Cooks in hotel and restaurant kitchens prepare food at a bench and walk to a cold room for every pan. They need a refrigerated counter: a worktop at bench height, with chilled storage behind doors directly below it. It stands in a row of benches with its back to a wall, is wiped down daily, and has no floor drain nearby. It must take standard GN 1/1 pans, be easy to load with one hand, and run from an ordinary earthed socket. Kitchen staff clean its air inlet, so live parts must stay out of their reach. The first market lies outside the European Union.

The maker is a catering-equipment firm with sheet-metal, stamping, welding, machining, tube, foaming, coating and refrigeration departments. It buys castings, glass, mouldings, extrusions, joinery, wire goods and electrical parts from regular suppliers.

| Need | Target or limit |
|---|---|
| Volume | 1,500 a year |
| Worktop height, to match benches | adjustable, 850 to 900 mm |
| Depth, to match benches | 700 mm |
| Length | at most 2,300 mm |
| Storage | three sections with a door each, for pans of 530 x 325 mm |
| Chamber, gross | at least 430 litres |
| Chamber temperature | -2 to +8 °C, in a kitchen at 30 °C and 55 % humidity |
| Doors | open at least 100°, stay open for loading, otherwise shut themselves |
| Load on worktop | 1,000 N |
| Load on each shelf | 200 N, spread |
| Openings in the machinery's front | pass no 12 mm test finger |
| Supply | 230 V, 50 Hz, CEE 7/7 socket, at most 500 W |
| Empty mass | at most 150 kg |
| Works cost | at most €1,100 |

**Design reasoning**

**Where the machinery goes**

Length, depth and height are all bounded, so I place the machinery first. Under the chamber, a small compressor takes about 210 mm of height. The chamber could then run nearly the full length, but only 390 mm high. In a counter 2,030 mm long, 1,914 x 550 x 390 mm is 411 litres, so the target of 430 would ask for a longer one. Beside the chamber, in the same length, the machinery takes a bay 430 mm wide and leaves 1,484 x 550 x 600 mm. Less the two mullions, that is about 480 litres.

The pans go in lengthwise. Crosswise, each section needs at least a 550 mm opening and a 106 mm mullion. Three of those and the bay come to 2,398 mm, over the limit. Lengthwise, the doors are 524 mm wide at a pitch of 530, and the worktop is 2,030 mm long.

Each opening is 424 mm wide and the pan's rack takes 334. I set the rack 10 mm from the wall on the handle's side, which leaves 80 mm on the hinge's side. That strip keeps pans clear of the open door. In the right-hand section it also holds the evaporator, whose cover stands 73 mm off the wall. That is why the third door hinges on the right.

**Three doors in a row**

Two neighbouring doors open freely only if their handles meet. Three doors can't all do that. With hinges side by side, the open doors meet face to face at about 90°. With two doors of the same hand, the limit is the first door's sweep. At 100° the middle door's face stands 530 x sin 100° - 18 = 504 mm from the first door's axis. With that axis 18 mm in from the door's edge, the sweep's radius would be 507 mm, and the doors would meet. I set it 24 mm in, which makes the radius 501 mm and leaves 3 mm clear. I hinge the first two on the left and stop all three at 100°, with a block under each door against a lug on the lower hinge. The gasket of the open door then stands about 68 mm from the hinge edge and the pan begins at 134, so pans still draw straight out. A pan leaves its guides about 460 mm out, before it could meet a neighbour's open door at 480.

A bought cartridge in the door's bottom closes it and holds it open past 90°. Its shaft also carries the door's weight. The top runs on a 10 mm pin in a plastic bush.

**Keeping cold in and sweat off**

The walls are sheet skins with polyurethane injected between them, 50 mm overall and 71 at the ceiling. Ready-made panels would need joints and a frame; here the foam bonds the skins into one stiff body. With foam of about 0.025 W/mK, the loss at -2 °C is 4.6 m² x 0.5 W/m²K x 32 K = 74 W, before door openings.

No sheet joins inside to outside. The liner ends 20 mm behind the front frame, and PVC strips cover the gap. The frame is magnetic 430 steel, so that magnetic gaskets hold the doors shut. A 20 W heating cable behind it is meant to keep it above the dew point. The doors have a 304 skin, a separate inner panel, and PVC gasket channels between them.

The handle is a recess, so nothing projects past the worktop. It leaves only 21 mm of foam behind it, over a strip 51 mm wide.

**Cooling and meltwater**

Both coils use one design: 68 aluminium fins of 70 x 260 mm on six copper hairpins. That gives 68 x 2 x 0.0172 = 2.3 m² of fin, for an estimated 300 W of cooling, still to be tested. A fan blows the cold air into a ceiling duct with 48 slots, so that the section farthest from the coil gets its share.

A capillary meters the refrigerant. An expansion valve would follow the load better, but costs more, and the capillary also lets the pressures equalise before a restart. I choose R134a because it isn't flammable, which permits an ordinary switch and relay in the bay.

Defrosting is by compressor pause. Meltwater runs through a water trap into a tray, where the hot discharge pipe is meant to evaporate it. The compressor, two fans and frame heater draw 280 + 35 + 18 + 20 = 353 W. A 200 W tray heater would bring that to 553 W, over the limit.

Room air enters at the front and leaves through the back, where the worktop's overhang keeps 24 mm free to the wall. The lower field of the vent panel has 72 slots of 47 x 11 mm, about 35,000 mm², against 31,000 for the condenser fan's bore. The controls sit in a fixed box behind the upper field. The panel therefore carries no wires and can be taken off for cleaning.

**Carrying the load**

The worktop is 1 mm stainless on 18 mm plywood. A 3 mm steel top would add 2.03 x 0.7 m x 2 mm x 7.9 = 22 kg of steel; the board weighs about 15 and is roughly ten times as stiff. For the same reason the liner is 0.6 mm, 4 kg lighter than at 0.8. Only the coil's wall and the mullions are 1.5 mm, because screws bite in them.

Two galvanised hat rails of 2.5 mm run the whole length over four legs. The right legs stand 360 mm beyond the cabinet's end wall. Rather than leave that lever to the rails alone, I make the sheet that closes the bay's front 1.5 mm thick and fix it with eight screws, as a shear panel. With 1,000 N on the worktop, I estimate 720 N on its most loaded screw.

Each shelf has 14 wires of 4 mm in an 8 mm rod frame. Under 200 N a wire sees 14.3 N x 317 mm / 8 = 567 N mm, or 90 MPa. The drawn shelf sets the frame's rod: half out of its guides, each side rod sees 100 N / 530 mm x 265² / 2 = 6,600 N mm, or 6,600 / 50.3 = 131 MPa. A 6 mm rod would see 312 MPa, above the steel's 235. For the guides, channels of 1.5 mm sheet, I estimate about 19 MPa with the shelf home. Half out, 100 N a side hangs on each guide's front neck, only 9 x 1.5 mm, which I haven't worked out.

**Making 1,500 a year**

Most sheet parts are laser-cut and folded, which needs no dedicated dies. This asks for open corners and holes clear of the bends. The slotted panels and ducts go to the turret punch, with one slot size each. The 18,000 guides and 9,000 rear uprights a year justify progressive dies, and the 21,000 backing strips a compound die. Handles, gaskets and their channels are extruded and cut. The water tray and bushes are moulded, with draft.

Stainless goes where food, hands or water reach; the shell, rails and machinery sheets are galvanised. The shelves are the exception: powder-coated mild steel. Compressor, fans, thermostat, switch, drier, door cartridges and feet are bought.

**Order of assembly**

The shell is welded on its rails, the liner set in, the front frame closed and the heater taped behind it, and then the body is foamed. Legs and evaporator follow. The condensing unit is built on its own base, slid in and brazed up; after the leak test and charging come the lagging, drain hose, ducts and racks. Then come the bay's side, the front with its controls, and the upper hinges. The worktop goes over these, held by eight screws from below, so it lifts off again to reach them. The doors and vent panel come last.

**Check against the brief**

- Volume: not shown. The processes suit it, but 1,500 cabinets and 4,500 doors a year have to be set against the foaming jigs' hours.
- Height: met, 850 to 900 mm; 17 mm of foot thread still hold at full travel.
- Depth: met, 700 mm. Length: met, 2,030 mm.
- Storage: met; three sections, each with guides for a GN 1/1 pan and a shelf.
- Chamber: met, about 480 litres gross; some 450 remain beside the coil and ducts.
- Temperature: missed at settings near or below freezing, where a pause won't clear frost; to be tested above them. The evaporator needs an electric defrost heater with a thermal cut-out, and a thermostat that runs it only while the compressor and both fans rest: at 200 W, 353 - 280 - 35 - 18 + 200 = 220 W. The heater's form and place have to be worked out. The fins fill the space between cover and wall, and a rod of 8 x 500 mm below them would give off 200 W / 126 cm² = 1.6 W/cm². I expect that to be too hot beside a foamed wall and an air inlet within reach of hands. The meltwater's way out through the cold pan and hose, the frame's heating against sweat and the warm air's way out behind the counter need the same test.
- Doors: opening 100° as drawn, with nothing over for tolerance: 0.4 mm at the stop, 25 mm from the axis, is already 1°. The lug must allow slightly more, within the 3 mm between doors. Closing and holding open are to be tested, as only 10° remain past the cartridge's 90°. So is loading with one hand.
- Worktop load: to be tested.
- Shelf load: met by the sums with the shelf pushed home; half out, met by its rods but open for the guides' necks; missed when it is drawn further. About 350 mm out of the guides the side rods reach the steel's 235 MPa, and nothing catches the shelf before that. A full shelf must be unloaded before it is drawn so far. A stop must catch it half out; how the shelf then still lifts out for cleaning, and the same guides still take pans, has to be worked out.
- Openings: met, 11 mm slots.
- Live parts: with the vent panel off, the air guide, coil and control box still cover the wiring, but the fuse holder faces the hand. Its cap must be of a type that opens only with a tool.
- Supply: met, 353 W.
- No floor drain: open. The tray holds about 0.9 litres, and any more overflows onto the floor. Its evaporation has to be measured against the meltwater at 30 °C and 55 %.
- Mass: missed, about 171 kg by estimate, to be weighed. The ducts, the shear panel and the second pairs of guides make up only about 7 of the 21 kg in excess. I see no cheap cure: will the buyer accept 171 kg, and slightly more with the heater and the shelves' stops?
- Cost: not costed. Galvanised hidden sheets, the capillary, the shared coil design and the heaterless defrost serve it, though the last must go.

R134a also closes the European Union to this version, since its warming potential is far above the limit there.

The model that follows has neither the defrost heater nor the shelves' stops. Next come four points, and all hold up its release:

1. Work out the shelves' stops and the guides' necks, then load a shelf half out.
2. Find the heater's place, fit it and test at -2 °C, tray included.
3. Settle the mass with the buyer.
4. Correct the doors' lugs, choose the fuse holder, load the worktop, try how the doors close and stay open, try loading with one hand, and plan the foaming and cost the counter.

design.py (build123d, millimetres) builds the pieces and their assembly, and ends with product, the parts list, where each made piece names the folder of its shop programs. Its other words: bodies: what moves as one, the first standing still; joins: how the copies of a body hold; joints: a tree, each at 0 in the pose drawn; after: joints that move first; holds_by: the pair that keeps a setting, or hand, or load; flexible: thin and springy; stops: copies that meet at the end of a range; cables: drawn only; order: each copy with the way it comes from, and how far; show: about six seconds of the product at work; comes_out: pulls right out; beside: lies by the product; in_place: wound, tied or threaded where it sits; carries: the load of its use; yearly: how many are made in a year; spec: the ratings, loads, sizes and flows of such a product. Part 1 of 3:

FILE: design.py
"""Three-door refrigerated counter. x runs from the cabinet's left side, y back from its front frame, z up from the floor."""
from itertools import pairwise
from math import atan2, degrees, hypot, radians, sin

from build123d import *


# Ways that a screw's head faces
UP, DOWN, FRONT, BACK, LEFT, RIGHT = Rot(0, 0, 0), Rot(180, 0, 0), Rot(90, 0, 0), Rot(-90, 0, 0), Rot(0, -90, 0), Rot(0, 90, 0)
PILOT, CLEAR, M6_CLEAR, CLINCH_HOLE = 3.2, 4.8, 6.6, 8.7  # holes for 4.2 tapping screws, M6 screws and M6 clinch nuts
WELD_NUT = {5: (7, 0.7, 10, 4), 8: (10.5, 0.9, 14, 6.5), 10: (12.5, 1.15, 17, 8)}  # DIN 929: hole for the collar, its height, flats, height

# Cabinet
LENGTH, CAB_L = 2014, 1584
DEPTH = 600
RAIL_Z, BASE_Z, ROOF_Z = 85, 110, 831
SKIN, LINER_T, LAP, INSET = 0.8, 0.6, 20, 4  # sheets, width of a flange, and how far it stops short of a corner
WALL, ROOM_H, COVE, BREAK = 50, 600, 12, 20  # chamber, and the thermal gap in front of the liner
ROOM_R, ROOM_BACK, FLOOR_Z = CAB_L - WALL, DEPTH - WALL, BASE_Z + WALL
CEILING_Z, ROOM_Z = FLOOR_Z + ROOM_H, FLOOR_Z + ROOM_H / 2
BREAKER_FACE, BREAKER_D, BREAKER_T = 6, 35, 2  # the face is so narrow that the gasket clears it as a door turns
MULLION_D = 58
POUR_D, POUR = 20, Pos(CAB_L / 2, DEPTH, ROOM_Z) * BACK  # the foam is injected through the back, and the hole taped over

# Rails and legs
RAIL_T, RAIL_W, RAIL_FLANGE, RAIL_Y = 2.5, 60, 14, 46  # the front flange ends behind the sweep of the gaskets, which are drawn free
LEG_D, LEG_WALL, LEG_IN, LEG_CAP_T = 50, 1.5, 70, 3
FOOT_D, FOOT_H, FOOT_LIP = 45, 8, 2
FOOT_TOP, FOOT_TRAVEL = 75, 50  # 17 mm of the M16 thread still hold at full travel
RAILS_Y, LEGS_X = (RAIL_Y, DEPTH - RAIL_Y), (LEG_IN, LENGTH - LEG_IN)
LEGS = [Pos(x, y, 0) for y in RAILS_Y for x in LEGS_X]

# Worktop
HEIGHT, TOP_T, TOP_R, EDGE_H, EDGE_RETURN, UPSTAND_H, UPSTAND_D = 850, 1, 4, 38, 12, 60, 20
TOP_LEFT, TOP_RIGHT = -2, 2028
TOP_FRONT, TOP_BACK = -75, 625
EDGE_Z, UPSTAND_Y, BOARD_T = HEIGHT - EDGE_H, TOP_BACK - UPSTAND_D, HEIGHT - TOP_T - ROOF_Z
BOARD_PILOT, BOARD_PILOT_DEPTH, NOTCH_W, NOTCH_Y, NOTCH_R = 3, 14, 46, 80, 6
CLEAT_W, CLEAT_LEG, CLEAT_HOLE = 60, 18, 10  # the worktop is screwed to cleats, and lifts off to reach the upper hinges

# Doors: x from the hinge edge, z from mid-height; the right-hand door is the same one turned over
DOOR_W, DOOR_H, DOOR_PITCH, DOOR_Z, DOOR_R = 524, 720, 530, 448, 12
DOOR_FRONT, DOOR_BACK, CAP_T = -60, -10, 2
GRIP_X0, GRIP_X1 = 462, 495
GRIP_DEPTH, GRIP_HOOK, GRIP_LAP, GRIP_T = 28, 18, 8, 2
GASKET_IN, DART_W, DART_L, SQUEEZE = 25, 4, 6, 1.5
RETAINER_W, RETAINER_D, RETAINER_T = 10, 7, 1
RETURN = GASKET_IN - RETAINER_W / 2
GASKET_W, GASKET_H, MAGNET_W, MAGNET_T = DOOR_W - 2 * GASKET_IN, DOOR_H - 2 * GASKET_IN, 9, 2.6
OPENING_W = DOOR_W - 2 * WALL
OPENINGS = [DOOR_W / 2 + i * DOOR_PITCH for i in range(3)]
MULLIONS, MULLION_W = [(a + b) / 2 for a, b in pairwise(OPENINGS)], DOOR_PITCH - OPENING_W
DOORS = [Pos(0, 0, DOOR_Z), Pos(DOOR_PITCH, 0, DOOR_Z), Pos(CAB_L, 0, DOOR_Z) * Rot(0, 180, 0)]
DOOR_FOOT, DOOR_TOP = DOOR_Z - DOOR_H / 2, DOOR_Z + DOOR_H / 2
CLEATS = [Pos(x, y, ROOF_Z) * Rot(0, 0, turn) for y, turn in ((0, 0), (DEPTH, 180)) for x in OPENINGS[:2]]

# Hinges
HINGE_IN, HINGE_BACK, HINGE_END, SWING = 24, 18, 76, 100  # at its stop, the middle door stands 3 clear of the left door's sweep
UPPER_W, UPPER_T, LOWER_W, LOWER_T, HINGE_SET = 32, 4, 36, 6, 3  # slots let each plate slide by HINGE_SET, to set the gasket's squeeze
HINGE_Y, HINGE_SCREWS_Y = DOOR_FRONT + HINGE_BACK, (RAIL_Y - 16, RAIL_Y + 16)
HINGES, HANDS = (HINGE_IN, DOOR_PITCH + HINGE_IN, CAB_L - HINGE_IN), (0, 0, 180)
BORE_D, BORE_DEPTH, SQUARE, FLANGE_T, BUSH_RIM = 16, 110, 8, 2, 11
PIN_D, PIN_L, PIN_BODY_D, PIN_Z = 10, 22, 14, DOOR_TOP + FLANGE_T + 1.2
CARTRIDGE_SCREWS, DOOR_POCKET = (42, 66), 12
STOP, STOP_X, STOP_Y = (50, 14, 6), 22, 12  # block under the door, and its corner from the hinge axis
TAPPED, TAPPED_Y = (28, 120, 8), 82
DOOR_BORES = [Pos(HINGE_IN, HINGE_Y, 0) * way * Pos(0, 0, DOOR_H / 2) for way in (UP, DOWN)]
DOOR_TIPS = [bore * Pos(x, 0, 0) for bore in DOOR_BORES for x in CARTRIDGE_SCREWS]

# Racks and shelves
GN_W, SHELF_D, SHELF_PLAY, PAN_ROOM = 325, 530, 2.5, 307  # GN 1/1 (EN 631-1) is 530 x 325; a pan's body hangs between the ledges
SHELF_Y, SHELF_ROD, SHELF_R, WIRE_D, WIRE_PITCH, WIRES = 270, 8, 12, 4, 37, 14
GUIDE_T, GUIDE_GAP, GUIDE_OFF, GUIDE_IN = 1.5, 14, 2, 9  # sheet, clear height, inside of the web from the front upright, end within the rear one
HEAD_H, NECK_H, KEY_W, KEY_Y, DROP, WINDOW_PLAY = 19, 9, 3, 19.5, 10, 0.8  # a guide's T-head, and the keyhole's slit that its neck drops into
UPRIGHT_T, UPRIGHT_H, UPRIGHT_FOOT, UPRIGHT_FACE, UPRIGHT_Y, WINDOW_Y, SLOT_PITCH, SLOTS = 1.2, 400, 18, 30, 54, 15, 50, 7
RACK_HALF, GUIDE_H = GN_W / 2 + SHELF_PLAY + GUIDE_OFF, GUIDE_GAP + 2 * GUIDE_T
WEB_X, LEDGE_X, HOOK_Y = GUIDE_OFF - GUIDE_T, RACK_HALF - PAN_ROOM / 2, UPRIGHT_Y + KEY_Y
NEAR, REAR = 10, 12  # how far the uprights stand off their walls: on the handle's side, and at the back
FAR = OPENING_W - 2 * RACK_HALF - NEAR  # on the hinge's side
BAYS = [Pos(x, 0, ROOM_Z) * Rot(0, hand, 0) for x, hand in zip(OPENINGS, HANDS)]
SHELVES_X = [(bay * Pos((FAR - NEAR) / 2, 0, 0)).position.X for bay in BAYS]
RACKS = [Pos(x + side * RACK_HALF, 0, ROOM_Z - DROP) * Rot(0, 90 + 90 * side, 0) for x in SHELVES_X for side in (-1, 1)]
FAR_UPRIGHTS = [bay * Pos(-OPENING_W / 2, UPRIGHT_Y, 0) for bay in BAYS]
NEAR_UPRIGHTS = [bay * Pos(OPENING_W / 2, UPRIGHT_Y, 0) * Rot(0, 180, 0) for bay in BAYS]
UPRIGHTS = [Pos(0, 0, WINDOW_PLAY / 2) * rack * Pos((WEB_X + LEDGE_X) / 2 - WINDOW_Y, ROOM_BACK, 0) * Rot(0, 0, -90) for rack in RACKS]
LEVELS = (-2 * SLOT_PITCH, SLOT_PITCH)  # a pair of guides for a pan, and a pair for the shelf
SHELF_Z = ROOM_Z - DROP + LEVELS[1] - GUIDE_GAP / 2
BACKING_W, BACKING_T, FIX_SPAN = 24, 1.5, 360  # sheet that is thick enough for tapping screws, and the distance between a pair of them
FIX_PAIR, UPRIGHT_FIX = [Pos(0, y, 0) for y in (-FIX_SPAN / 2, FIX_SPAN / 2)], Pos(0, -10, 0) * RIGHT * Rot(0, 0, 90)
UPRIGHT_SCREWS = [UPRIGHT_FIX * at * Pos(0, 0, UPRIGHT_T) for at in FIX_PAIR]
FRONT_SCREWS = [upright * screw for upright in FAR_UPRIGHTS + NEAR_UPRIGHTS for screw in UPRIGHT_SCREWS]
REAR_SCREWS = [upright * screw for upright in UPRIGHTS for screw in UPRIGHT_SCREWS]
MULLION_SCREWS = [Rot(0, turn, 0) * Pos(MULLION_W / 2, UPRIGHT_Y, 0) * screw for turn in (0, 180) for screw in UPRIGHT_SCREWS]

# Vent panel
PANEL_X0 = 3 * DOOR_PITCH
BAY_X, PANEL_BACK = (PANEL_X0 + LENGTH) / 2, -2
VENT_L, VENT_W, VENT_ANGLE, VENT_PITCH, VENT_COUNT, VENT_FIELDS = 47, 11, -45, (26.7, 48), (12, 6), (255, 638)
STRIP_W, STRIP_H, STRIP_T, STRIP_Z, STRIP_LAP = 336, 58, 1.5, 447, 2  # seen through a window of the panel
SWITCH_X, SWITCH_CUT, THERMOSTAT_X, THERMOSTAT_CUT = 1683, (22, 30), 1767, (71, 29)  # standard panel cut-outs
PANEL_SCREWS = [Pos(BAY_X, DOOR_FRONT, z) * FRONT for z in (98, 796)]
BAFFLE_W, BAFFLE_Y, BAFFLE_Z0, BAFFLE_Z1 = 348, -56, 410, 782
HANGERS_X, HANGER_W, HANGER_D, HANGER_LIP, HANGER_LIFT = (BAY_X - 110, BAY_X + 110), 30, 8, 4.4, 3.2  # the panel's hooks

# Coils: tubes along z, open ends toward +z, fixing flange toward +x
FIN_T, FIN_PITCH, FINS, FIN_W, FIN_H = 0.2, 3.5, 68, 70, 260
TUBE_PITCH, HAIRPINS = 40, 6
TUBE_D, PIPE_D, TUBE_WALL, SOCKET, STUB, BEND_GAP, BEND_LEG = 10, 8, 0.9, 8, 10, 3, 12
PLATE_T, PLATE_H, PLATE_WING = 1, 300, 52
COIL_L = (FINS - 1) * FIN_PITCH + FIN_T
COIL_END, COIL_FACE = COIL_L / 2 + PLATE_T + STUB, FIN_W / 2 + PLATE_T
HAIRPIN_LEG = COIL_END + COIL_L / 2 + PLATE_T + BEND_GAP
# Two staggered rows. The circuit zigzags from the last tube to the first: down through the condenser, up through the evaporator.
TUBES = [Vector((-1) ** i * sin(radians(60)), i + 0.5 - HAIRPINS) * TUBE_PITCH / 2 for i in range(2 * HAIRPINS)]
LINKS = [Plane((a + b) / 2 + (0, 0, COIL_END), x_dir=b - a).location for a, b in pairwise(TUBES)]
COIL_IN, COIL_OUT = [Pos(TUBES[i] + (0, 0, COIL_END)) for i in (-1, 0)]
PLATE_SCREWS = [Pos(COIL_FACE - PLATE_T, y, 12) * LEFT for y in (-132, 132)]
PLATES = [way * Pos(0, 0, COIL_L / 2) for way in (UP, DOWN)]

# Cold side
EVAP_Y, EVAP_Z = 280, 460
EVAPORATOR = Plane((ROOM_R - COIL_FACE, EVAP_Y, EVAP_Z), x_dir=(1, 0, 0), z_dir=(0, 1, 0)).location
COVER_X, COVER_HALF = ROOM_R - 2 * COIL_FACE - SKIN, COIL_L / 2 + PLATE_WING + 2
COVER_Z0, COVER_Z1, INNER_FAN_Z = EVAP_Z - FIN_H / 2, CEILING_Z - 3, 680
INNER_FAN, OUTER_FAN = (120, 38, 105), (205, 72, 180)  # size, depth, screw pitch
DUCT_W, DUCT_D, HOOD_L, HOOD_D = FIX_SPAN - 24, 40, 160, 148  # the hood leads the fan's air into three lengths of duct under the ceiling
DUCT_PITCH, DUCT_FIX, OUTLET_SLOT, OUTLET_PITCH, OUTLET_COUNT = (COVER_X - HOOD_L - WALL) / 3, 170, (50, 8), (24, 240), (8, 2)
DUCTS, HOOD = [Pos(WALL + (i + 0.5) * DUCT_PITCH, EVAP_Y, CEILING_Z) for i in range(3)], Pos(COVER_X - HOOD_L / 2, EVAP_Y, CEILING_Z)
CEILING_FIXES = [duct * Pos(x, 0, 0) * DOWN for duct in DUCTS for x in (-DUCT_FIX, DUCT_FIX)] + [HOOD * DOWN]
DUCT_SCREWS = [fix * at * Pos(0, 0, LINER_T) for fix in CEILING_FIXES for at in FIX_PAIR]
LINER_SCREWS = REAR_SCREWS + DUCT_SCREWS  # none goes through the floor
BACKINGS = [fix * Pos(0, 0, -LINER_T - BACKING_T / 2) for fix in [at * UPRIGHT_FIX for at in UPRIGHTS + FAR_UPRIGHTS[:1]] + CEILING_FIXES]
PAN_X, PAN_HALF, PAN_Z, PAN_H, PAN_BACK_H, PAN_T = COVER_X - 5, COVER_HALF + 5, 255, 25, 52, 0.8
DRAIN_X, DRAIN_Z, SPIGOT_D, SPIGOT_L, HOSE_D, HOSE_R = 1480, 185, 12, 20, 17, 50
TAIL_L, TAIL_Y, LAGGING_D = 140, EVAP_Y + COIL_END + SOCKET + 2 * PIPE_D, 28
INLET, OUTLET = (EVAPORATOR * COIL_IN).position, (EVAPORATOR * COIL_OUT).position + (TAIL_L, SOCKET + 2 * PIPE_D, 0)  # the outlet: the tail's end in the bay
FAN_LEAD, PROBE_LEAD, PASSAGE_D, SLEEVE_L = (390, 690), (500, 320), 16, 54
SLEEVE_BORE, PROBE_BORE = 7.8, 4.8  # grip the fan's cable of 8, and the probe's of 5
SUCTION_PASSAGE, *PASSAGES = [Pos(ROOM_R - 1, y, z) * RIGHT for y, z in ((TAIL_Y, OUTLET.Z), FAN_LEAD, PROBE_LEAD, (EVAP_Y, DRAIN_Z))]
EVAP_SCREWS = [EVAPORATOR * plate * screw for plate in PLATES for screw in PLATE_SCREWS]
COVER_SCREWS = [Pos(ROOM_R - SKIN, EVAP_Y + side * (COVER_HALF + 11), z) * LEFT for side in (-1, 1) for z in (COVER_Z0 + 40, COVER_Z1 - 40)]
PAN_SCREWS = [Pos(ROOM_R - PAN_T, EVAP_Y + y, PAN_Z + 40) * LEFT for y in (-100, 100)]
PROBE = Pos(ROOM_R, PROBE_LEAD[0] - 14, PAN_Z) * LEFT
WALL_SCREWS, TIP_ROOM = EVAP_SCREWS + COVER_SCREWS + PAN_SCREWS + [PROBE] + FRONT_SCREWS[4:6], 12
INNER_FAN_AT = Pos(COVER_X + SKIN + INNER_FAN[1], EVAP_Y, INNER_FAN_Z) * LEFT  # a fan blows along its z
HEATER_D, HEATER_SILL, HEATER_LEAD, HEATER_HOLE = 2.5, 125, Pos(CAB_L, 14, DOOR_Z) * RIGHT, 10

# Condensing unit
BASE_T, BASE_LIP, BASE_X0, TONGUE_W = 1.5, 25, CAB_L + LAP + 2, 364
DECK_Z, COND_X, COND_Y = BASE_Z + BASE_T, 1785, FIN_W / 2 + 2
COND_Z, SHROUD_Y, SHROUD_D = DECK_Z + PLATE_H / 2, COND_Y + COIL_FACE, 30
CONDENSER = Plane((COND_X, COND_Y, COND_Z), x_dir=(0, 1, 0), z_dir=(1, 0, 0)).location
OUTER_FAN_AT = Pos(COND_X, SHROUD_Y + SHROUD_D, COND_Z) * BACK
COMP_X, COMP_Y, COMP_D, COMP_H, COMP_FEET, GROMMET_H = 1790, 450, 160, 185, (170, 70), 21  # feet of small hermetic compressors
STUB_X, SUCTION_Z, DISCHARGE_Y, DISCHARGE_Z, CHARGE_Y, CHARGE_D = 1900, 250, 455, 190, 467, 6
TRAY_X, TRAY_Y, TRAY_L, TRAY_W, TRAY_H, TRAY_T, TRAY_FLARE, TRAY_BOSS = 1780, EVAP_Y, 300, 110, 35, 2, 2, 60
CUP_X, CUP_H, OVERFLOW_X, OVERFLOW_H = -125, 28, 125, 31  # in the tray: the cup that traps the drain, and the overflow pipe
CAP_D, CAP_WALL, CAP_TIP = 2, 0.65, 10  # 1.2 m of 0.7 bore pass 7 kg of R134a an hour; each tip stands clear of its braze
REDUCER_HEAD, REDUCER_BORE, DRIER_D, DRIER_L, DRIER_NECK = 6, 2.1, 19, 110, 12
RISER_X, DRIER_Y, DRIER_Z = 1980, 405, DECK_Z + DRIER_D / 2 + 1
DRIER_CLIP, CLIP_EAR = Pos(RISER_X, DRIER_Y - DRIER_L / 2, DECK_Z), Pos(18, 0, 2)
TERMINAL, FUSE, WIRE_WAY = Pos(1670, 0, 540) * BACK, Pos(1622, -BASE_T, 380) * FRONT, (160, 50)  # on the air guide
STUD, GLAND = Pos(1705, 554, BASE_Z), Pos(1640, 400, BASE_Z) * DOWN  # the cord leaves downward, clear of the wall
EARTH_TABS = [Pos(1730, 0, 540) * BACK, Pos(1660, 480, HEIGHT - TOP_T) * DOWN]  # on the air guide, and under the worktop
TAB_HOLE, CLIPS = 20, [Pos(CAB_L + SKIN, 330, z) * RIGHT for z in (450, 500)]  # one for the mains, one for the probe's leads
BACK_VENT, BACK_VENT_PITCH, BACK_VENT_COUNT, BACK_VENT_Z = (50, 8), (60, 24), (6, 24), 460
MOUNTS = [Pos(COMP_X, COMP_Y, DECK_Z) * at for at in GridLocations(*COMP_FEET, 2, 2)]
COND_SCREWS = [CONDENSER * plate * screw for plate in PLATES for screw in PLATE_SCREWS]
SHROUD_SCREWS = [Pos(COND_X + x, SHROUD_Y + SHROUD_D + 12, DECK_Z + BASE_T) for x in (-90, 90)]
BASE_SCREWS = [Pos(x, y, DECK_Z) for x in (1622, 1996) for y in (RAILS_Y[0] + 39, RAILS_Y[1] - 39)]
TRAY_SCREWS = [Pos(TRAY_X + x, TRAY_Y, BASE_Z) * DOWN for x in (-TRAY_BOSS, TRAY_BOSS)]
TERMINAL_SCREWS = [TERMINAL * Pos(x, 0, 3) for x in (-23, 23)]
SIDE_SCREWS = [Pos(LENGTH, y, BASE_Z + 15) * RIGHT for y in (60, 300, 540)]
BACK_SCREWS = [Pos(x, DEPTH + SKIN, z) * BACK for x in (CAB_L + 11, LENGTH - 11) for z in (160, 470, 780)]
TOP_SCREWS = [Pos(x, y, ROOF_Z - t) * DOWN for x, t in ((CAB_L + 12, 2 * SKIN), (LENGTH - 12, SKIN)) for y in (130, 520)]
CLEAT_SCREW = Pos(0, -CLEAT_HOLE, -BASE_T) * DOWN
CLEAT_SCREWS = [cleat * CLEAT_SCREW for cleat in CLEATS]
BRACE_SCREWS = [Pos(x, -BASE_T, 140 + 208 * i) * FRONT for x in (CAB_L + 12, LENGTH - 12) for i in range(4)]
BRACKET_SCREWS = [Pos(BAY_X + x, DOOR_FRONT + 30, ROOF_Z - BASE_T) * DOWN for x in (-35, 35)]

# Pipe runs
LANE_X, LOOP_Z = 1950, 121
LOOP_X0, LOOP_X1, LOOP_Y0, LOOP_Y1 = TRAY_X - 85, TRAY_X + 110, TRAY_Y - 30, TRAY_Y + 30
GAS, LIQUID = [(CONDENSER * mouth * Pos(0, 0, -SOCKET)).position for mouth in (COIL_IN, COIL_OUT)]
DISCHARGE_RUN = [(STUB_X - SOCKET, DISCHARGE_Y, DISCHARGE_Z), (LANE_X, DISCHARGE_Y, DISCHARGE_Z), (LANE_X, LOOP_Y1, DISCHARGE_Z),
                 (LOOP_X1, LOOP_Y1, DISCHARGE_Z), (LOOP_X1, LOOP_Y1, LOOP_Z), (LOOP_X0, LOOP_Y1, LOOP_Z), (LOOP_X0, LOOP_Y0, LOOP_Z),
                 (LOOP_X1, LOOP_Y0, LOOP_Z), (LOOP_X1, LOOP_Y0, DISCHARGE_Z), (LANE_X, LOOP_Y0, DISCHARGE_Z), (LANE_X, GAS.Y, GAS.Z), GAS]
LIQUID_RUN = [LIQUID, (RISER_X, LIQUID.Y, LIQUID.Z), (RISER_X, 160, DRIER_Z), (RISER_X, DRIER_Y - DRIER_L + SOCKET, DRIER_Z)]
SUCTION_RUN = [OUTLET - (SOCKET, 0, 0), (RISER_X, TAIL_Y, OUTLET.Z), (RISER_X, TAIL_Y, SUCTION_Z), (STUB_X - SOCKET, TAIL_Y, SUCTION_Z)]
TAIL_RUN = [(-TAIL_L, -2 * SOCKET - 2 * PIPE_D, 0), (-TAIL_L, 0, 0), (0, 0, 0)]
# The capillary is soldered along the suction pipe, under its lagging, and ends inside the chamber, over the drip pan.
CAP_Y = TAIL_Y + (TUBE_D + CAP_D) / 2

CAP_RUN = [(RISER_X, DRIER_Y - DRIER_NECK - CAP_TIP, DRIER_Z), (RISER_X, CAP_Y, DRIER_Z), (RISER_X, CAP_Y, OUTLET.Z), (INLET.X, CAP_Y, OUTLET.Z),
           (INLET.X, CAP_Y, INLET.Z), INLET - (0, SOCKET + CAP_TIP, 0)]
LAGGING_RUN = [(ROOM_R, TAIL_Y, OUTLET.Z), SUCTION_RUN[1], (RISER_X, TAIL_Y, SUCTION_Z + 2 * TUBE_D)]
HOSE_RUN = [(x, EVAP_Y, z) for x, z in ((DRAIN_X, PAN_Z - 4), (DRAIN_X, DRAIN_Z), (TRAY_X + CUP_X, DRAIN_Z), (TRAY_X + CUP_X, DECK_Z + 8))]

class Fold(BasePartObject):
    """A contour flange. The sheet lies to the left of a line of points in a plane, and runs over a span along the third axis."""

    def __init__(self, plane, points, t, span, radii=None):
        face = [Vector(p) for p in points]
        left = [Vector(a.Y - b.Y, b.X - a.X).normalized() for a, b in pairwise(face)]
        back = [p + (m + n) * t / (1 + m.dot(n)) for p, m, n in zip(face, [left[0], *left], [*left, left[-1]])]
        with BuildSketch(mode=Mode.PRIVATE) as section:
            Polygon(*face, *back[::-1], align=None)
            for p, q, (m, n), r in zip(face[1:], back[1:], pairwise(left), radii or [t] * len(left)):
                outside, inside = (p, q) if m.cross(n).Z > 0 else (q, p)
                fillet(section.vertices().sort_by_distance(outside)[0], r + t)
                fillet(section.vertices().sort_by_distance(inside)[0], r)
        way = Vector(*map(abs, plane.z_dir))
        super().__init__(Solid.extrude((plane * section.face()).translate(way * span[0]), way * (span[1] - span[0])))


class Block(BasePartObject):
    """A box between limits in x, y and z."""

    def __init__(self, x, y, z, mode=Mode.ADD):
        super().__init__(Solid.make_box(x[1] - x[0], y[1] - y[0], z[1] - z[0]).translate((x[0], y[0], z[0])), mode=mode)


def about(middle, size):
    return middle - size / 2, middle + size / 2


def tube(path, d, wall=None):
    with BuildPart() as part:
        with BuildSketch(Plane(path @ 0, z_dir=path % 0)):
            Circle(d / 2)
            if wall:
                Circle(d / 2 - wall, mode=Mode.SUBTRACT)
        sweep(path=path)
    return part.part


def route(points, radius):
    with BuildLine() as line:
        FilletPolyline(*points, radius=radius)
    return line.wire()


def turned(*profile):
    """A body of revolution about z, from (radius, z) points."""
    with BuildPart() as part:
        with BuildSketch(Plane.XZ):
            Polygon(*profile, align=None)
        revolve(axis=Axis.Z)
    return part.part


def ring(outer, bore, length):
    return turned((bore / 2, 0), (outer / 2, 0), (outer / 2, length), (bore / 2, length))


def mitred(outline, holes, length):
    """One side of a frame, along z; x of the section points into the frame, and length holds at x = 0."""
    with BuildPart() as part:
        with BuildSketch():
            Polygon(*outline, align=None)
            for hole in holes:
                Polygon(*hole, align=None, mode=Mode.SUBTRACT)
        extrude(amount=length, both=True)
        for end in (-1, 1):
            split(bisect_by=Plane((0, 0, end * length / 2), z_dir=(1, 0, end)), keep=Keep.BOTTOM)
    return part.part


def frame_sides(w):
    return [Rot(0, turn, 0) * Pos(-w / 2, 0, 0) for turn in (0, 180)]


def frame_ends(h):
    return [Rot(0, turn, 0) * Pos(-h / 2, 0, 0) for turn in (90, 270)]


# ---- Cabinet
def make_base_rail():
    half, wide = RAIL_W / 2, RAIL_W / 2 + RAIL_FLANGE
    under = BASE_Z - RAIL_T
    with BuildPart() as part:
        Fold(Plane.YZ, [(-wide, under), (-half, under), (-half, RAIL_Z), (half, RAIL_Z), (half, under), (wide, under)], RAIL_T, (3, LENGTH - 3))
        with Locations([(x, 0, RAIL_Z) for x in LEGS_X]):
            Hole(WELD_NUT[10][0] / 2, 5)
        with Locations([(x, y - RAIL_Y, RAIL_Z) for x in HINGES for y in HINGE_SCREWS_Y]):
            Hole(CLINCH_HOLE / 2, 5)
        with Locations([Pos(0, -y, 0) * screw for screw, y in zip(BASE_SCREWS, 2 * RAILS_Y)]):
            Hole(CLEAR / 2, 5)
    return part.part


def make_shell():
    with BuildPart() as part:
        Fold(Plane.YZ, [(SKIN, BASE_Z), (DEPTH, BASE_Z), (DEPTH, ROOF_Z), (2 * SKIN, ROOF_Z)], SKIN, (SKIN, CAB_L + LAP))
        with Locations([(x, y, ROOF_Z) for x in HINGES for y in HINGE_SCREWS_Y]):
            Hole(M6_CLEAR / 2, 5)
        with Locations(TOP_SCREWS[:2] + BACK_SCREWS[:3]):
            Hole(CLEAR / 2, 5)
        with Locations(POUR):
            Hole(POUR_D / 2, 5)
    return part.part


def make_left_side():
    with BuildPart() as part:
        Fold(Plane.XY, [(LAP, DEPTH - SKIN), (0, DEPTH - SKIN), (0, SKIN), (LAP, SKIN)], SKIN, (BASE_Z + INSET, ROOF_Z - INSET))
        Fold(Plane.XZ, [(LAP, ROOF_Z - SKIN), (0, ROOF_Z - SKIN), (0, BASE_Z)], SKIN, (TAPPED_Y + TAPPED[1] / 2 + INSET, DEPTH - INSET))
        Block((0, SKIN), (INSET, DEPTH - INSET), (RAIL_Z, ROOF_Z - INSET))
    return part.part


def make_partition():
    edge = CAB_L + LAP
    with BuildPart() as part:
        Fold(Plane.XY, [(edge, DEPTH - SKIN), (CAB_L, DEPTH - SKIN), (CAB_L, SKIN), (edge, SKIN)], SKIN, (BASE_Z + INSET, ROOF_Z - INSET))
        Fold(Plane.XZ, [(edge, ROOF_Z - SKIN), (CAB_L, ROOF_Z - SKIN), (CAB_L, BASE_Z + SKIN), (edge, BASE_Z + SKIN)], SKIN, (INSET, DEPTH - INSET))
        for places, d in ((PASSAGES, PASSAGE_D), (SUCTION_PASSAGE, LAGGING_D), (HEATER_LEAD, HEATER_HOLE)):
            with Locations(places):
                Hole(d / 2, SLEEVE_L)
        with Locations(TOP_SCREWS[:2] + BACK_SCREWS[:3] + BRACE_SCREWS[:4]):
            Hole(CLEAR / 2, 5)
    return part.part


def make_front_frame():  # ferritic steel, for the gaskets' magnets; behind the doors
    with BuildPart() as part:
        Fold(Plane.YZ, [(LAP, ROOF_Z - SKIN), (0, ROOF_Z - SKIN), (0, RAIL_Z), (14, RAIL_Z)], SKIN, (2, CAB_L - 2))
        Block((0, CAB_L + LAP), (0, SKIN), (RAIL_Z + 3, ROOF_Z - INSET))
        with Locations([(x, 0, ROOM_Z) for x in OPENINGS]):
            Box(OPENING_W, 5, ROOM_H, mode=Mode.SUBTRACT)
        with Locations(BRACE_SCREWS[:4]):
            Hole(CLEAR / 2, 5)
    return part.part


def make_tapped_plate():
    with BuildPart() as part:
        Box(*TAPPED)
        with Locations([(0, y - TAPPED_Y) for y in HINGE_SCREWS_Y]):
            Hole(3)
    return part.part


def make_liner():
    with BuildPart() as part:
        Fold(Plane.YZ, [(BREAK, CEILING_Z), (ROOM_BACK, CEILING_Z), (ROOM_BACK, FLOOR_Z), (BREAK, FLOOR_Z)], LINER_T, (WALL, ROOM_R), (COVE, COVE))
        with Locations(LINER_SCREWS):
            Hole(CLEAR / 2, 5)
    return part.part


def make_backing_strip():  # foamed in behind the liner
    with BuildPart() as part:
        Box(BACKING_W, UPRIGHT_H, BACKING_T)
        with Locations(FIX_PAIR):
            Hole(PILOT / 2)
    return part.part


def liner_outline(front):
    with BuildSketch(Plane.YZ) as outline:
        with Locations((front, ROOM_Z)):
            Rectangle(ROOM_BACK + LINER_T - front, ROOM_H + 2 * LINER_T, align=(Align.MIN, Align.CENTER))
        fillet(outline.vertices().group_by(Axis.X)[-1], COVE + LINER_T)
    return outline.sketch


def make_liner_end():
    with BuildPart() as part:
        extrude(Pos(WALL - LINER_T, 0, 0) * liner_outline(BREAK), LINER_T)
        with Locations(FRONT_SCREWS[:2]):
            Hole(CLEAR / 2, 5)
    return part.part


def make_coil_wall():  # the liner's right end
    with BuildPart() as part:
        extrude(Pos(ROOM_R, 0, 0) * liner_outline(BREAK), BACKING_T)
        with Locations(PASSAGES):
            Hole(PASSAGE_D / 2, 5)
        with Locations(SUCTION_PASSAGE):
            Hole(LAGGING_D / 2, 5)
        with Locations(WALL_SCREWS):
            Hole(PILOT / 2, 5)
    return part.part


def make_mullion():
    half = MULLION_W / 2
    with BuildPart() as part:
        Fold(Plane.XY, [(half, BREAK), (half, MULLION_D), (-half, MULLION_D), (-half, BREAK)], BACKING_T, about(0, ROOM_H))
        with Locations(MULLION_SCREWS):
            Hole(PILOT / 2, 5)
    return part.part


def mullion_foam_body():
    with BuildPart() as part:
        Block(about(0, MULLION_W - 2 * BACKING_T), (SKIN, MULLION_D - BACKING_T), about(0, ROOM_H))
        fillet(part.edges().filter_by(Axis.Z).group_by(Axis.Y)[-1], 3)
    return part.part


def make_mullion_foam():
    with BuildPart() as part:
        add(mullion_foam_body())
        with Locations(MULLION_SCREWS):
            Hole(CLEAR / 2, TIP_ROOM)
    return part.part


def cabinet_foam_body():
    with BuildPart() as part:
        Block((SKIN, CAB_L), (SKIN, DEPTH - SKIN), (BASE_Z + SKIN, ROOF_Z - SKIN))
        fillet(part.edges().filter_by(Axis.X).group_by(Axis.Y)[-1], 3)
        extrude(Pos(WALL - LINER_T, 0, 0) * liner_outline(0), ROOM_R - WALL + LINER_T + BACKING_T, mode=Mode.SUBTRACT)
        for box in [(at * make_backing_strip()).bounding_box() for at in BACKINGS]:
            Block((box.min.X, box.max.X), (0, box.max.Y), (box.min.Z, box.max.Z), Mode.SUBTRACT)
        with Locations([(x, 0, ROOF_Z) for x in HINGES]):  # room for the tapped plates
            Box(TAPPED[0], 2 * TAPPED_Y + TAPPED[1], 2 * (TAPPED[2] + SKIN), mode=Mode.SUBTRACT)
    return part.part


def make_cabinet_foam():  # rigid polyurethane
    with BuildPart() as part:
        add(cabinet_foam_body())
        with Locations(PASSAGES):
            Hole(PASSAGE_D / 2, SLEEVE_L)
        with Locations(SUCTION_PASSAGE):
            Hole(LAGGING_D / 2, SLEEVE_L)
        with Locations(LINER_SCREWS + WALL_SCREWS + FRONT_SCREWS[:2]):
            Hole(CLEAR / 2, TIP_ROOM)
    return part.part


BREAKER = [(-BREAKER_FACE, 0), (-BREAKER_FACE, -BREAKER_T), (BREAKER_T, -BREAKER_T), (BREAKER_T, BREAKER_D), (0, BREAKER_D), (0, 0)]


def make_breaker_side():
    return mitred(BREAKER, [], ROOM_H)


def make_breaker_end():
    return mitred(BREAKER, [], OPENING_W)


def make_leg():
    return ring(LEG_D, LEG_D - 2 * LEG_WALL, RAIL_Z - FOOT_H - FOOT_LIP)


def make_leg_cap():
    return ring(LEG_D - 2 * LEG_WALL - 0.2, 11, LEG_CAP_T)


# ---- Worktop and bay
def make_worktop():
    crest, edge = HEIGHT + UPSTAND_H, TOP_T + TOP_R + 1
    with BuildPart() as part:
        Fold(Plane.YZ, [(TOP_BACK - TOP_T, crest), (UPSTAND_Y, crest), (UPSTAND_Y, HEIGHT), (TOP_FRONT, HEIGHT), (TOP_FRONT, EDGE_Z),
                        (TOP_FRONT + EDGE_RETURN, EDGE_Z)], TOP_T, (TOP_LEFT + INSET, TOP_RIGHT - INSET), [TOP_R] * 4)
        Fold(Plane.XZ, [(TOP_RIGHT, EDGE_Z), (TOP_RIGHT, HEIGHT), (TOP_LEFT, HEIGHT), (TOP_LEFT, EDGE_Z)], TOP_T,
             (TOP_FRONT + edge, UPSTAND_Y - edge), (2, 2))
        # ears at the corners, which are then welded shut and ground
        Block((TOP_LEFT, TOP_RIGHT), (TOP_FRONT, TOP_FRONT + TOP_T), (EDGE_Z + edge, HEIGHT - edge))
        Block((TOP_LEFT, TOP_RIGHT), (UPSTAND_Y, UPSTAND_Y + TOP_T), (HEIGHT + edge, crest - edge))
        for x in (TOP_LEFT, TOP_RIGHT - TOP_T):
            Block((x, x + TOP_T), (TOP_FRONT + TOP_T + 0.5, UPSTAND_Y + TOP_T), (EDGE_Z, HEIGHT - INSET))
    return part.part


def make_worktop_back():  # closes the upstand
    crest, front = HEIGHT + UPSTAND_H, UPSTAND_Y + TOP_T
    with BuildPart() as part:
        Fold(Plane.XY, [(TOP_RIGHT, front), (TOP_RIGHT, TOP_BACK), (TOP_LEFT, TOP_BACK), (TOP_LEFT, front)], TOP_T, (EDGE_Z, crest))
    return part.part


def make_board():
    front, back = TOP_FRONT + EDGE_RETURN + 1, TOP_BACK - TOP_T - 1
    with BuildPart() as part:
        with BuildSketch(Plane.XY.offset(ROOF_Z)) as plan:
            with Locations((TOP_LEFT + INSET, front)):
                Rectangle(TOP_RIGHT - TOP_LEFT - 2 * INSET, back - front, align=Align.MIN)
            with Locations([(x, NOTCH_Y) for x in HINGES]):  # room for the upper hinges
                RectangleRounded(NOTCH_W, DEPTH, NOTCH_R, align=(Align.CENTER, Align.MAX), mode=Mode.SUBTRACT)
            with Locations((0, NOTCH_Y)):
                Rectangle(HINGE_IN, DEPTH, align=(Align.MIN, Align.MAX), mode=Mode.SUBTRACT)
        extrude(amount=BOARD_T)
        with Locations([(s.position.X, s.position.Y, ROOF_Z) for s in TOP_SCREWS + CLEAT_SCREWS + BRACKET_SCREWS]):
            Hole(BOARD_PILOT / 2, BOARD_PILOT_DEPTH)
        with Locations(EARTH_TABS[1]):
            Hole(TAB_HOLE / 2)
    return part.part


def make_cleat():
    with BuildPart() as part:
        Fold(Plane.YZ, [(0, -CLEAT_LEG), (0, 0), (-CLEAT_LEG, 0)], BASE_T, about(0, CLEAT_W))
        with Locations(CLEAT_SCREW):
            Hole(CLEAR / 2, 5)
    return part.part


def make_bay_side():
    edge = LENGTH - LAP
    with BuildPart() as part:
        Fold(Plane.XY, [(edge, 0), (LENGTH, 0), (LENGTH, DEPTH), (edge, DEPTH)], SKIN, (DECK_Z + 1, ROOF_Z - INSET))
        Fold(Plane.XZ, [(LENGTH, RAIL_Z), (LENGTH, ROOF_Z), (edge, ROOF_Z)], SKIN, (INSET, DEPTH - INSET))
        with Locations(SIDE_SCREWS + TOP_SCREWS[2:] + BACK_SCREWS[3:] + BRACE_SCREWS[4:]):
            Hole(CLEAR / 2, 5)
    return part.part


def make_back_cover():
    with BuildPart() as part:
        Block((CAB_L, LENGTH), (DEPTH, DEPTH + SKIN), (BASE_Z, ROOF_Z - 2))
        with BuildSketch(Plane.XZ.offset(-DEPTH)):
            with Locations(((CAB_L + LENGTH) / 2, BACK_VENT_Z)), GridLocations(*BACK_VENT_PITCH, *BACK_VENT_COUNT):
                SlotOverall(*BACK_VENT)
        extrude(amount=-SKIN, mode=Mode.SUBTRACT)
        with Locations(BACK_SCREWS):
            Hole(CLEAR / 2, 5)
    return part.part


def control_cutouts(play=0):
    with BuildSketch(Plane.XZ.offset(-BAFFLE_Y)) as cutouts:
        for x, size in ((SWITCH_X, SWITCH_CUT), (THERMOSTAT_X, THERMOSTAT_CUT)):
            with Locations((x, STRIP_Z)):
                Rectangle(size[0] + play, size[1] + play)
    return cutouts.sketch


def make_vent_panel():  # it carries no wires, and hangs on two hooks when its screws are out
    lip, top = DOOR_FRONT + HANGER_D, DOOR_TOP - 2
    with BuildPart() as part:
        Fold(Plane.XY, [(PANEL_X0, PANEL_BACK), (PANEL_X0, DOOR_FRONT), (LENGTH, DOOR_FRONT), (LENGTH, PANEL_BACK)], SKIN,
             (DOOR_FOOT, top), [DOOR_R - SKIN] * 2)
        for x in HANGERS_X:
            Fold(Plane.YZ, [(lip, DOOR_TOP - HANGER_LIP), (lip, DOOR_TOP), (DOOR_FRONT, DOOR_TOP), (DOOR_FRONT, top - LAP)], SKIN, about(x, HANGER_W))
        with BuildSketch(Plane.XZ.offset(-DOOR_FRONT)):
            with Locations([(BAY_X, z) for z in VENT_FIELDS]), GridLocations(*VENT_PITCH, *VENT_COUNT):
                SlotOverall(VENT_L, VENT_W, rotation=VENT_ANGLE)
            with Locations((BAY_X, STRIP_Z)):
                Rectangle(STRIP_W, STRIP_H)
        extrude(amount=-SKIN, mode=Mode.SUBTRACT)
        with Locations(PANEL_SCREWS):
            Hole(4.5, 5)
    return part.part


def make_baffle():  # the plate behind the upper slots: a fixed box that holds the controls, and keeps splashes off their terminals
    (left, right), back, flange = about(BAY_X, BAFFLE_W), -BASE_T - SKIN, 16
    with BuildPart() as part:
        Fold(Plane.XY, [(left - flange, back), (left, back), (left, BAFFLE_Y), (right, BAFFLE_Y), (right, back), (right + flange, back)], SKIN,
             (BAFFLE_Z0 + INSET, BAFFLE_Z1 - INSET))
        Fold(Plane.YZ, [(back, BAFFLE_Z1), (BAFFLE_Y, BAFFLE_Z1), (BAFFLE_Y, BAFFLE_Z0), (back, BAFFLE_Z0)], SKIN, (left + INSET, right - INSET))
        extrude(control_cutouts(), -SKIN, mode=Mode.SUBTRACT)
    return part.part

def make_air_guide():  # braces the bay's front, and keeps warm air from going round to the condenser's inlet
    with BuildPart() as part:
        Block((CAB_L + INSET, LENGTH - 2), (-BASE_T, 0), (DECK_Z + 1, ROOF_Z - INSET))
        with BuildSketch(Plane.XZ):
            with Locations((COND_X, COND_Z)):
                RectangleRounded(COIL_L, FIN_H, 5)
            with Locations((THERMOSTAT_X - 30, STRIP_Z)):
                RectangleRounded(*WIRE_WAY, 5)
        extrude(amount=BASE_T, mode=Mode.SUBTRACT)
        for places, d in ((BRACE_SCREWS, CLEAR), (TERMINAL_SCREWS, PILOT), (FUSE, 12.5)):
            with Locations(places):
                Hole(d / 2, 6)
    return part.part


def make_control_strip():
    with BuildPart() as part:
        Block(about(BAY_X, STRIP_W + 2 * STRIP_LAP), (BAFFLE_Y - STRIP_T, BAFFLE_Y), about(STRIP_Z, STRIP_H + 2 * STRIP_LAP))
        extrude(control_cutouts(1.5), STRIP_T, mode=Mode.SUBTRACT)
    return part.part


def make_panel_bracket():  # also closes the gap over the vent panel
    front, foot, left, right = DOOR_FRONT + SKIN, BAFFLE_Z1 + 2, PANEL_X0 + DOOR_R - 2, LENGTH - DOOR_R + 2
    with BuildPart() as part:
        Fold(Plane.YZ, [(front + 44, ROOF_Z), (front, ROOF_Z), (front, foot)], BASE_T, (left + INSET, right - INSET))
        Fold(Plane.XY, [(left, PANEL_BACK), (left, front), (right, front), (right, PANEL_BACK)], BASE_T, (foot, ROOF_Z - INSET))
        for x in HANGERS_X:
            Block(about(x, HANGER_W + 4), about(front, 5), (DOOR_TOP - 2 * SKIN, EDGE_Z), Mode.SUBTRACT)
        with Locations(PANEL_SCREWS[1]):
            Hole(WELD_NUT[8][0] / 2, 5)
        with Locations(BRACKET_SCREWS):
            Hole(CLEAR / 2, 5)
    return part.part


# ---- Doors
def make_door_skin():
    with BuildPart() as part:
        Fold(Plane.XY, [(RETURN, DOOR_BACK), (0, DOOR_BACK), (0, DOOR_FRONT), (GRIP_X0, DOOR_FRONT)], SKIN, about(0, DOOR_H), (SKIN, DOOR_R - SKIN))
    return part.part


def make_door_edge():
    with BuildPart() as part:
        Fold(Plane.XY, [(GRIP_X1, DOOR_FRONT), (DOOR_W, DOOR_FRONT), (DOOR_W, DOOR_BACK), (DOOR_W - RETURN, DOOR_BACK)], SKIN,
             about(0, DOOR_H), (DOOR_R - SKIN, SKIN))
    return part.part

def grip_outline():
    """The handle's section: a recess that hooks in behind the skin."""
    hook, lap, face, floor, t = GRIP_X0 - GRIP_HOOK, GRIP_X1 + GRIP_LAP, DOOR_FRONT + SKIN, DOOR_FRONT + GRIP_DEPTH, GRIP_T
    outside = [(GRIP_X1, face), (lap, face), (lap, face + t), (GRIP_X1, face + t), (GRIP_X1, floor), (hook, floor), (hook, face), (GRIP_X0, face)]
    inside = [(GRIP_X0, DOOR_FRONT), (GRIP_X0 + t, DOOR_FRONT), (GRIP_X0 + t, face + t), (hook + t, face + t), (hook + t, floor - t),
              (GRIP_X1 - t, floor - t), (GRIP_X1 - t, DOOR_FRONT), (GRIP_X1, DOOR_FRONT)]
    return outside, inside


def make_handle():
    outside, inside = grip_outline()
    with BuildPart() as part:
        with BuildSketch():
            Polygon(*outside, *inside, align=None)
        extrude(amount=DOOR_H / 2, both=True)
    return part.part


def door_core():
    """The room inside the door's skin, in plan."""
    with BuildSketch() as plan:
        with Locations((SKIN, DOOR_FRONT + SKIN)):
            Rectangle(DOOR_W - 2 * SKIN, DOOR_BACK - DOOR_FRONT - 2 * SKIN, align=Align.MIN)
        fillet(plan.vertices().group_by(Axis.Y)[0], DOOR_R - SKIN)
        fillet(plan.vertices().group_by(Axis.Y)[-1], 2)
        Polygon(*grip_outline()[0][:-1], align=None, mode=Mode.SUBTRACT)
    return plan.sketch


def make_door_cap_a():  # under the left-hand doors, on top of the right-hand one
    z, root = -DOOR_H / 2, DOOR_BACK - 3 * CAP_T
    with BuildPart() as part:
        extrude(Pos(0, 0, z) * door_core(), CAP_T, dir=(0, 0, 1))
        Block((RETURN, DOOR_W - RETURN), (root, 0), (z, 0), Mode.SUBTRACT)
        Fold(Plane.YZ, [(root, z), (DOOR_BACK, z), (DOOR_BACK, z + RETURN)], CAP_T, (RETURN + CAP_T, DOOR_W - RETURN - CAP_T))
        with Locations((HINGE_IN, HINGE_Y, z)):
            Hole(BORE_D / 2, 5)
            with Locations([(x, 0) for x in CARTRIDGE_SCREWS]):
                Hole(WELD_NUT[5][0] / 2, 5)
    return part.part


def make_door_cap_b():
    with BuildPart() as part:
        mirror(make_door_cap_a(), Plane.XY)
    return part.part


def door_foam_body():
    with BuildPart() as part:
        extrude(door_core(), DOOR_H / 2 - CAP_T, both=True)
        with BuildSketch(Plane.XZ.offset(-DOOR_BACK)):  # room for the gasket's retainer
            with Locations((DOOR_W / 2, 0)):
                Rectangle(GASKET_W + RETAINER_W, GASKET_H + RETAINER_W)
                Rectangle(GASKET_W - RETAINER_W, GASKET_H - RETAINER_W, mode=Mode.SUBTRACT)
        extrude(amount=RETAINER_D, mode=Mode.SUBTRACT)
    return part.part


def make_door_foam():  # rigid polyurethane
    with BuildPart() as part:
        add(door_foam_body())
        with Locations(DOOR_BORES):
            Hole(BORE_D / 2, BORE_DEPTH)
        with Locations(DOOR_TIPS):
            Hole(DOOR_POCKET / 2, TIP_ROOM)
    return part.part


def make_door_panel():
    with BuildPart() as part:
        Block(about(DOOR_W / 2, GASKET_W - RETAINER_W), (DOOR_BACK - SKIN, DOOR_BACK), about(0, GASKET_H - RETAINER_W))
    return part.part


# Retainer section, from the door's back (y = 0): a channel with two lips for the dart, and wings over the skin and the inner panel
RETAINER = [(RETAINER_W / 2, -RETAINER_D), (RETAINER_W / 2, 0), (11, 0), (11, RETAINER_T), (DART_W / 2, RETAINER_T), (DART_W / 2, 0),
            (RETAINER_W / 2 - RETAINER_T, 0), (RETAINER_W / 2 - RETAINER_T, RETAINER_T - RETAINER_D)]
RETAINER += [(-x, y) for x, y in RETAINER[::-1]]


def make_retainer_side():
    return mitred(RETAINER, [], GASKET_H)


def make_retainer_end():
    return mitred(RETAINER, [], GASKET_W)


# Gasket section, from the retainer's face (y = 0): hollow barbed dart, base, bellows, magnet chamber
# It is drawn free; at the shut door the bellows give by SQUEEZE, and the magnet lies that much further back.
SEAL, GASKET_WALL = SQUEEZE - DOOR_BACK - RETAINER_T, 0.6
CHAMBER, MAGNET_Y = MAGNET_W / 2 + GASKET_WALL, SEAL - GASKET_WALL - MAGNET_T
GASKET = [(1, -DART_L), (3, -2), (3, -RETAINER_T), (1.8, -RETAINER_T), (1.8, 0), (11, 0), (11, 3.5), (CHAMBER, 6.9), (CHAMBER, SEAL)]
GASKET += [(-x, y) for x, y in GASKET[::-1]]
GASKET_CELLS = [[(-0.5, -5), (0.5, -5), (2, -2), (1, -1.6), (1, 0), (-1, 0), (-1, -1.6), (-2, -2)],
                [(-10.4, 1), (10.4, 1), (10.4, 3.1), (4.2, MAGNET_Y - GASKET_WALL), (-4.2, MAGNET_Y - GASKET_WALL), (-10.4, 3.1)],
                [(-MAGNET_W / 2, MAGNET_Y), (MAGNET_W / 2, MAGNET_Y), (MAGNET_W / 2, MAGNET_Y + MAGNET_T), (-MAGNET_W / 2, MAGNET_Y + MAGNET_T)]]


def make_gasket_side():
    return mitred(GASKET, GASKET_CELLS, GASKET_H)


def make_gasket_end():
    return mitred(GASKET, GASKET_CELLS, GASKET_W)


def hinge_slots():
    with BuildSketch() as slots:
        with Locations([(0, y - HINGE_Y) for y in HINGE_SCREWS_Y]):
            SlotCenterToCenter(HINGE_SET, M6_CLEAR, rotation=90)
    return slots.sketch


def make_upper_hinge():
    with BuildPart() as part:
        with BuildSketch():
            with Locations((0, -UPPER_W / 2)):
                RectangleRounded(UPPER_W, HINGE_END - HINGE_Y + UPPER_W / 2, 5, align=(Align.CENTER, Align.MIN))
            add(hinge_slots(), mode=Mode.SUBTRACT)
        extrude(amount=UPPER_T)
        Hole(PIN_BODY_D / 2 + 0.1)
    return part.part


def make_lower_hinge():  # turned over for the right-hand door
    half, end = LOWER_W / 2, HINGE_END - HINGE_Y
    lug = [Vector(x, STOP_Y).rotate(Axis.Z, -SWING) for x in (31, 12)]  # the face that the door's stop meets
    with BuildPart() as part:
        with BuildSketch() as plan:
            Polygon((-half, end), (-half, -half), (-half / 2, lug[0].Y), *lug, (half, -4), (half, end), align=None)
            fillet(plan.vertices(), 2)
            Rectangle(SQUARE + 0.3, SQUARE + 0.3, mode=Mode.SUBTRACT)
            add(hinge_slots(), mode=Mode.SUBTRACT)
        extrude(amount=LOWER_T / 2, both=True)
    return part.part


def make_door_stop():
    with BuildPart() as part:
        with BuildSketch():
            RectangleRounded(*STOP[:2], 1)
        extrude(amount=-STOP[2])
    return part.part


PIN_TOP = ROOF_Z + UPPER_T - PIN_Z
PIN = [(PIN_D / 2 - 1, -PIN_L), (PIN_D / 2, 1 - PIN_L), (PIN_D / 2, 0), (PIN_BODY_D / 2, 0), (PIN_BODY_D / 2, PIN_TOP)]


def make_hinge_pin():
    return turned((0, -PIN_L), *PIN, (0, PIN_TOP))


def make_bush():  # its flange covers the cap's two unused screw holes
    r, bore, length = BORE_D / 2 - 0.05, PIN_D / 2 + 0.15, 12
    with BuildPart() as part:
        with BuildSketch():
            with Locations((CARTRIDGE_SCREWS[1] / 2, 0)):
                SlotCenterToCenter(CARTRIDGE_SCREWS[1], 2 * BUSH_RIM)
        extrude(amount=FLANGE_T)
        with Locations((0, 0, -length)):
            Cone(r - 0.12, r, length, align=(Align.CENTER, Align.CENTER, Align.MIN))
            Cone(bore, bore + 0.15, length + FLANGE_T, align=(Align.CENTER, Align.CENTER, Align.MIN), mode=Mode.SUBTRACT)
    return part.part


# ---- Racks and shelves
def upright(stand_off, *windows):
    """A Z section on the wall x = 0, which turns over for the other hand. Each window is (y, width, height), at every level."""
    with BuildPart() as part:
        Fold(Plane.XY, [(UPRIGHT_T, -UPRIGHT_FOOT), (UPRIGHT_T, 0), (stand_off, 0), (stand_off, UPRIGHT_FACE)], UPRIGHT_T, about(0, UPRIGHT_H))
        with BuildSketch(Plane.YZ.offset(stand_off)):
            for y, *size in windows:
                with Locations((y, 0)), GridLocations(0, SLOT_PITCH, 1, SLOTS):
                    Rectangle(*size)
        extrude(amount=-UPRIGHT_T, mode=Mode.SUBTRACT)
        with Locations(UPRIGHT_SCREWS):
            Hole(CLEAR / 2, 5)
    return part.part


GUIDE_SLIDE = GUIDE_IN + 1  # a guide is lifted at the front, and drawn so far forward, to take it out
KEYHOLE = [(KEY_Y, KEY_W, NECK_H + 2 * DROP), (KEY_Y - GUIDE_SLIDE / 2 - 0.5, GUIDE_SLIDE + KEY_W + 1, HEAD_H + 2)]


def make_upright():  # on the back wall; a guide's whole end sticks in a window, and can't lift
    return upright(REAR, (WINDOW_Y, LEDGE_X - WEB_X + WINDOW_PLAY, GUIDE_H + WINDOW_PLAY))


def make_near_upright():
    return upright(NEAR, *KEYHOLE)


def make_far_upright():
    return upright(FAR, *KEYHOLE)


def make_guide():
    """A channel along y with a T-head at its front, x = 0 on the front upright's face. It turns over for the other hand."""
    top, tip, neck = GUIDE_H / 2, -7, 5
    with BuildPart() as part:
        Fold(Plane.XY, [(tip, -GUIDE_T / 2), (GUIDE_OFF, -GUIDE_T / 2), (GUIDE_OFF, neck)], GUIDE_T, about(0, NECK_H))
        Block((tip, -UPRIGHT_T - WEB_X), about(0, GUIDE_T), about(0, HEAD_H))
        Fold(Plane.XZ, [(LEDGE_X, top), (WEB_X, top), (WEB_X, -top), (LEDGE_X, -top)], GUIDE_T, (neck, ROOM_BACK - REAR + GUIDE_IN - HOOK_Y))
    return part.part


SHELF_RUN = [(x, y * (SHELF_D - SHELF_ROD) / 2, 0) for x, y in  # its ends are butt-welded
             ((0.1, 1), ((GN_W - SHELF_ROD) / 2, 1), ((GN_W - SHELF_ROD) / 2, -1), ((SHELF_ROD - GN_W) / 2, -1), ((SHELF_ROD - GN_W) / 2, 1), (-0.1, 1))]


def make_narrow_frame():
    return tube(route(SHELF_RUN, SHELF_R), SHELF_ROD)


def make_narrow_wire():
    with BuildPart() as part:
        Cylinder(WIRE_D / 2, GN_W - 2, rotation=(0, 90, 0))
    return part.part
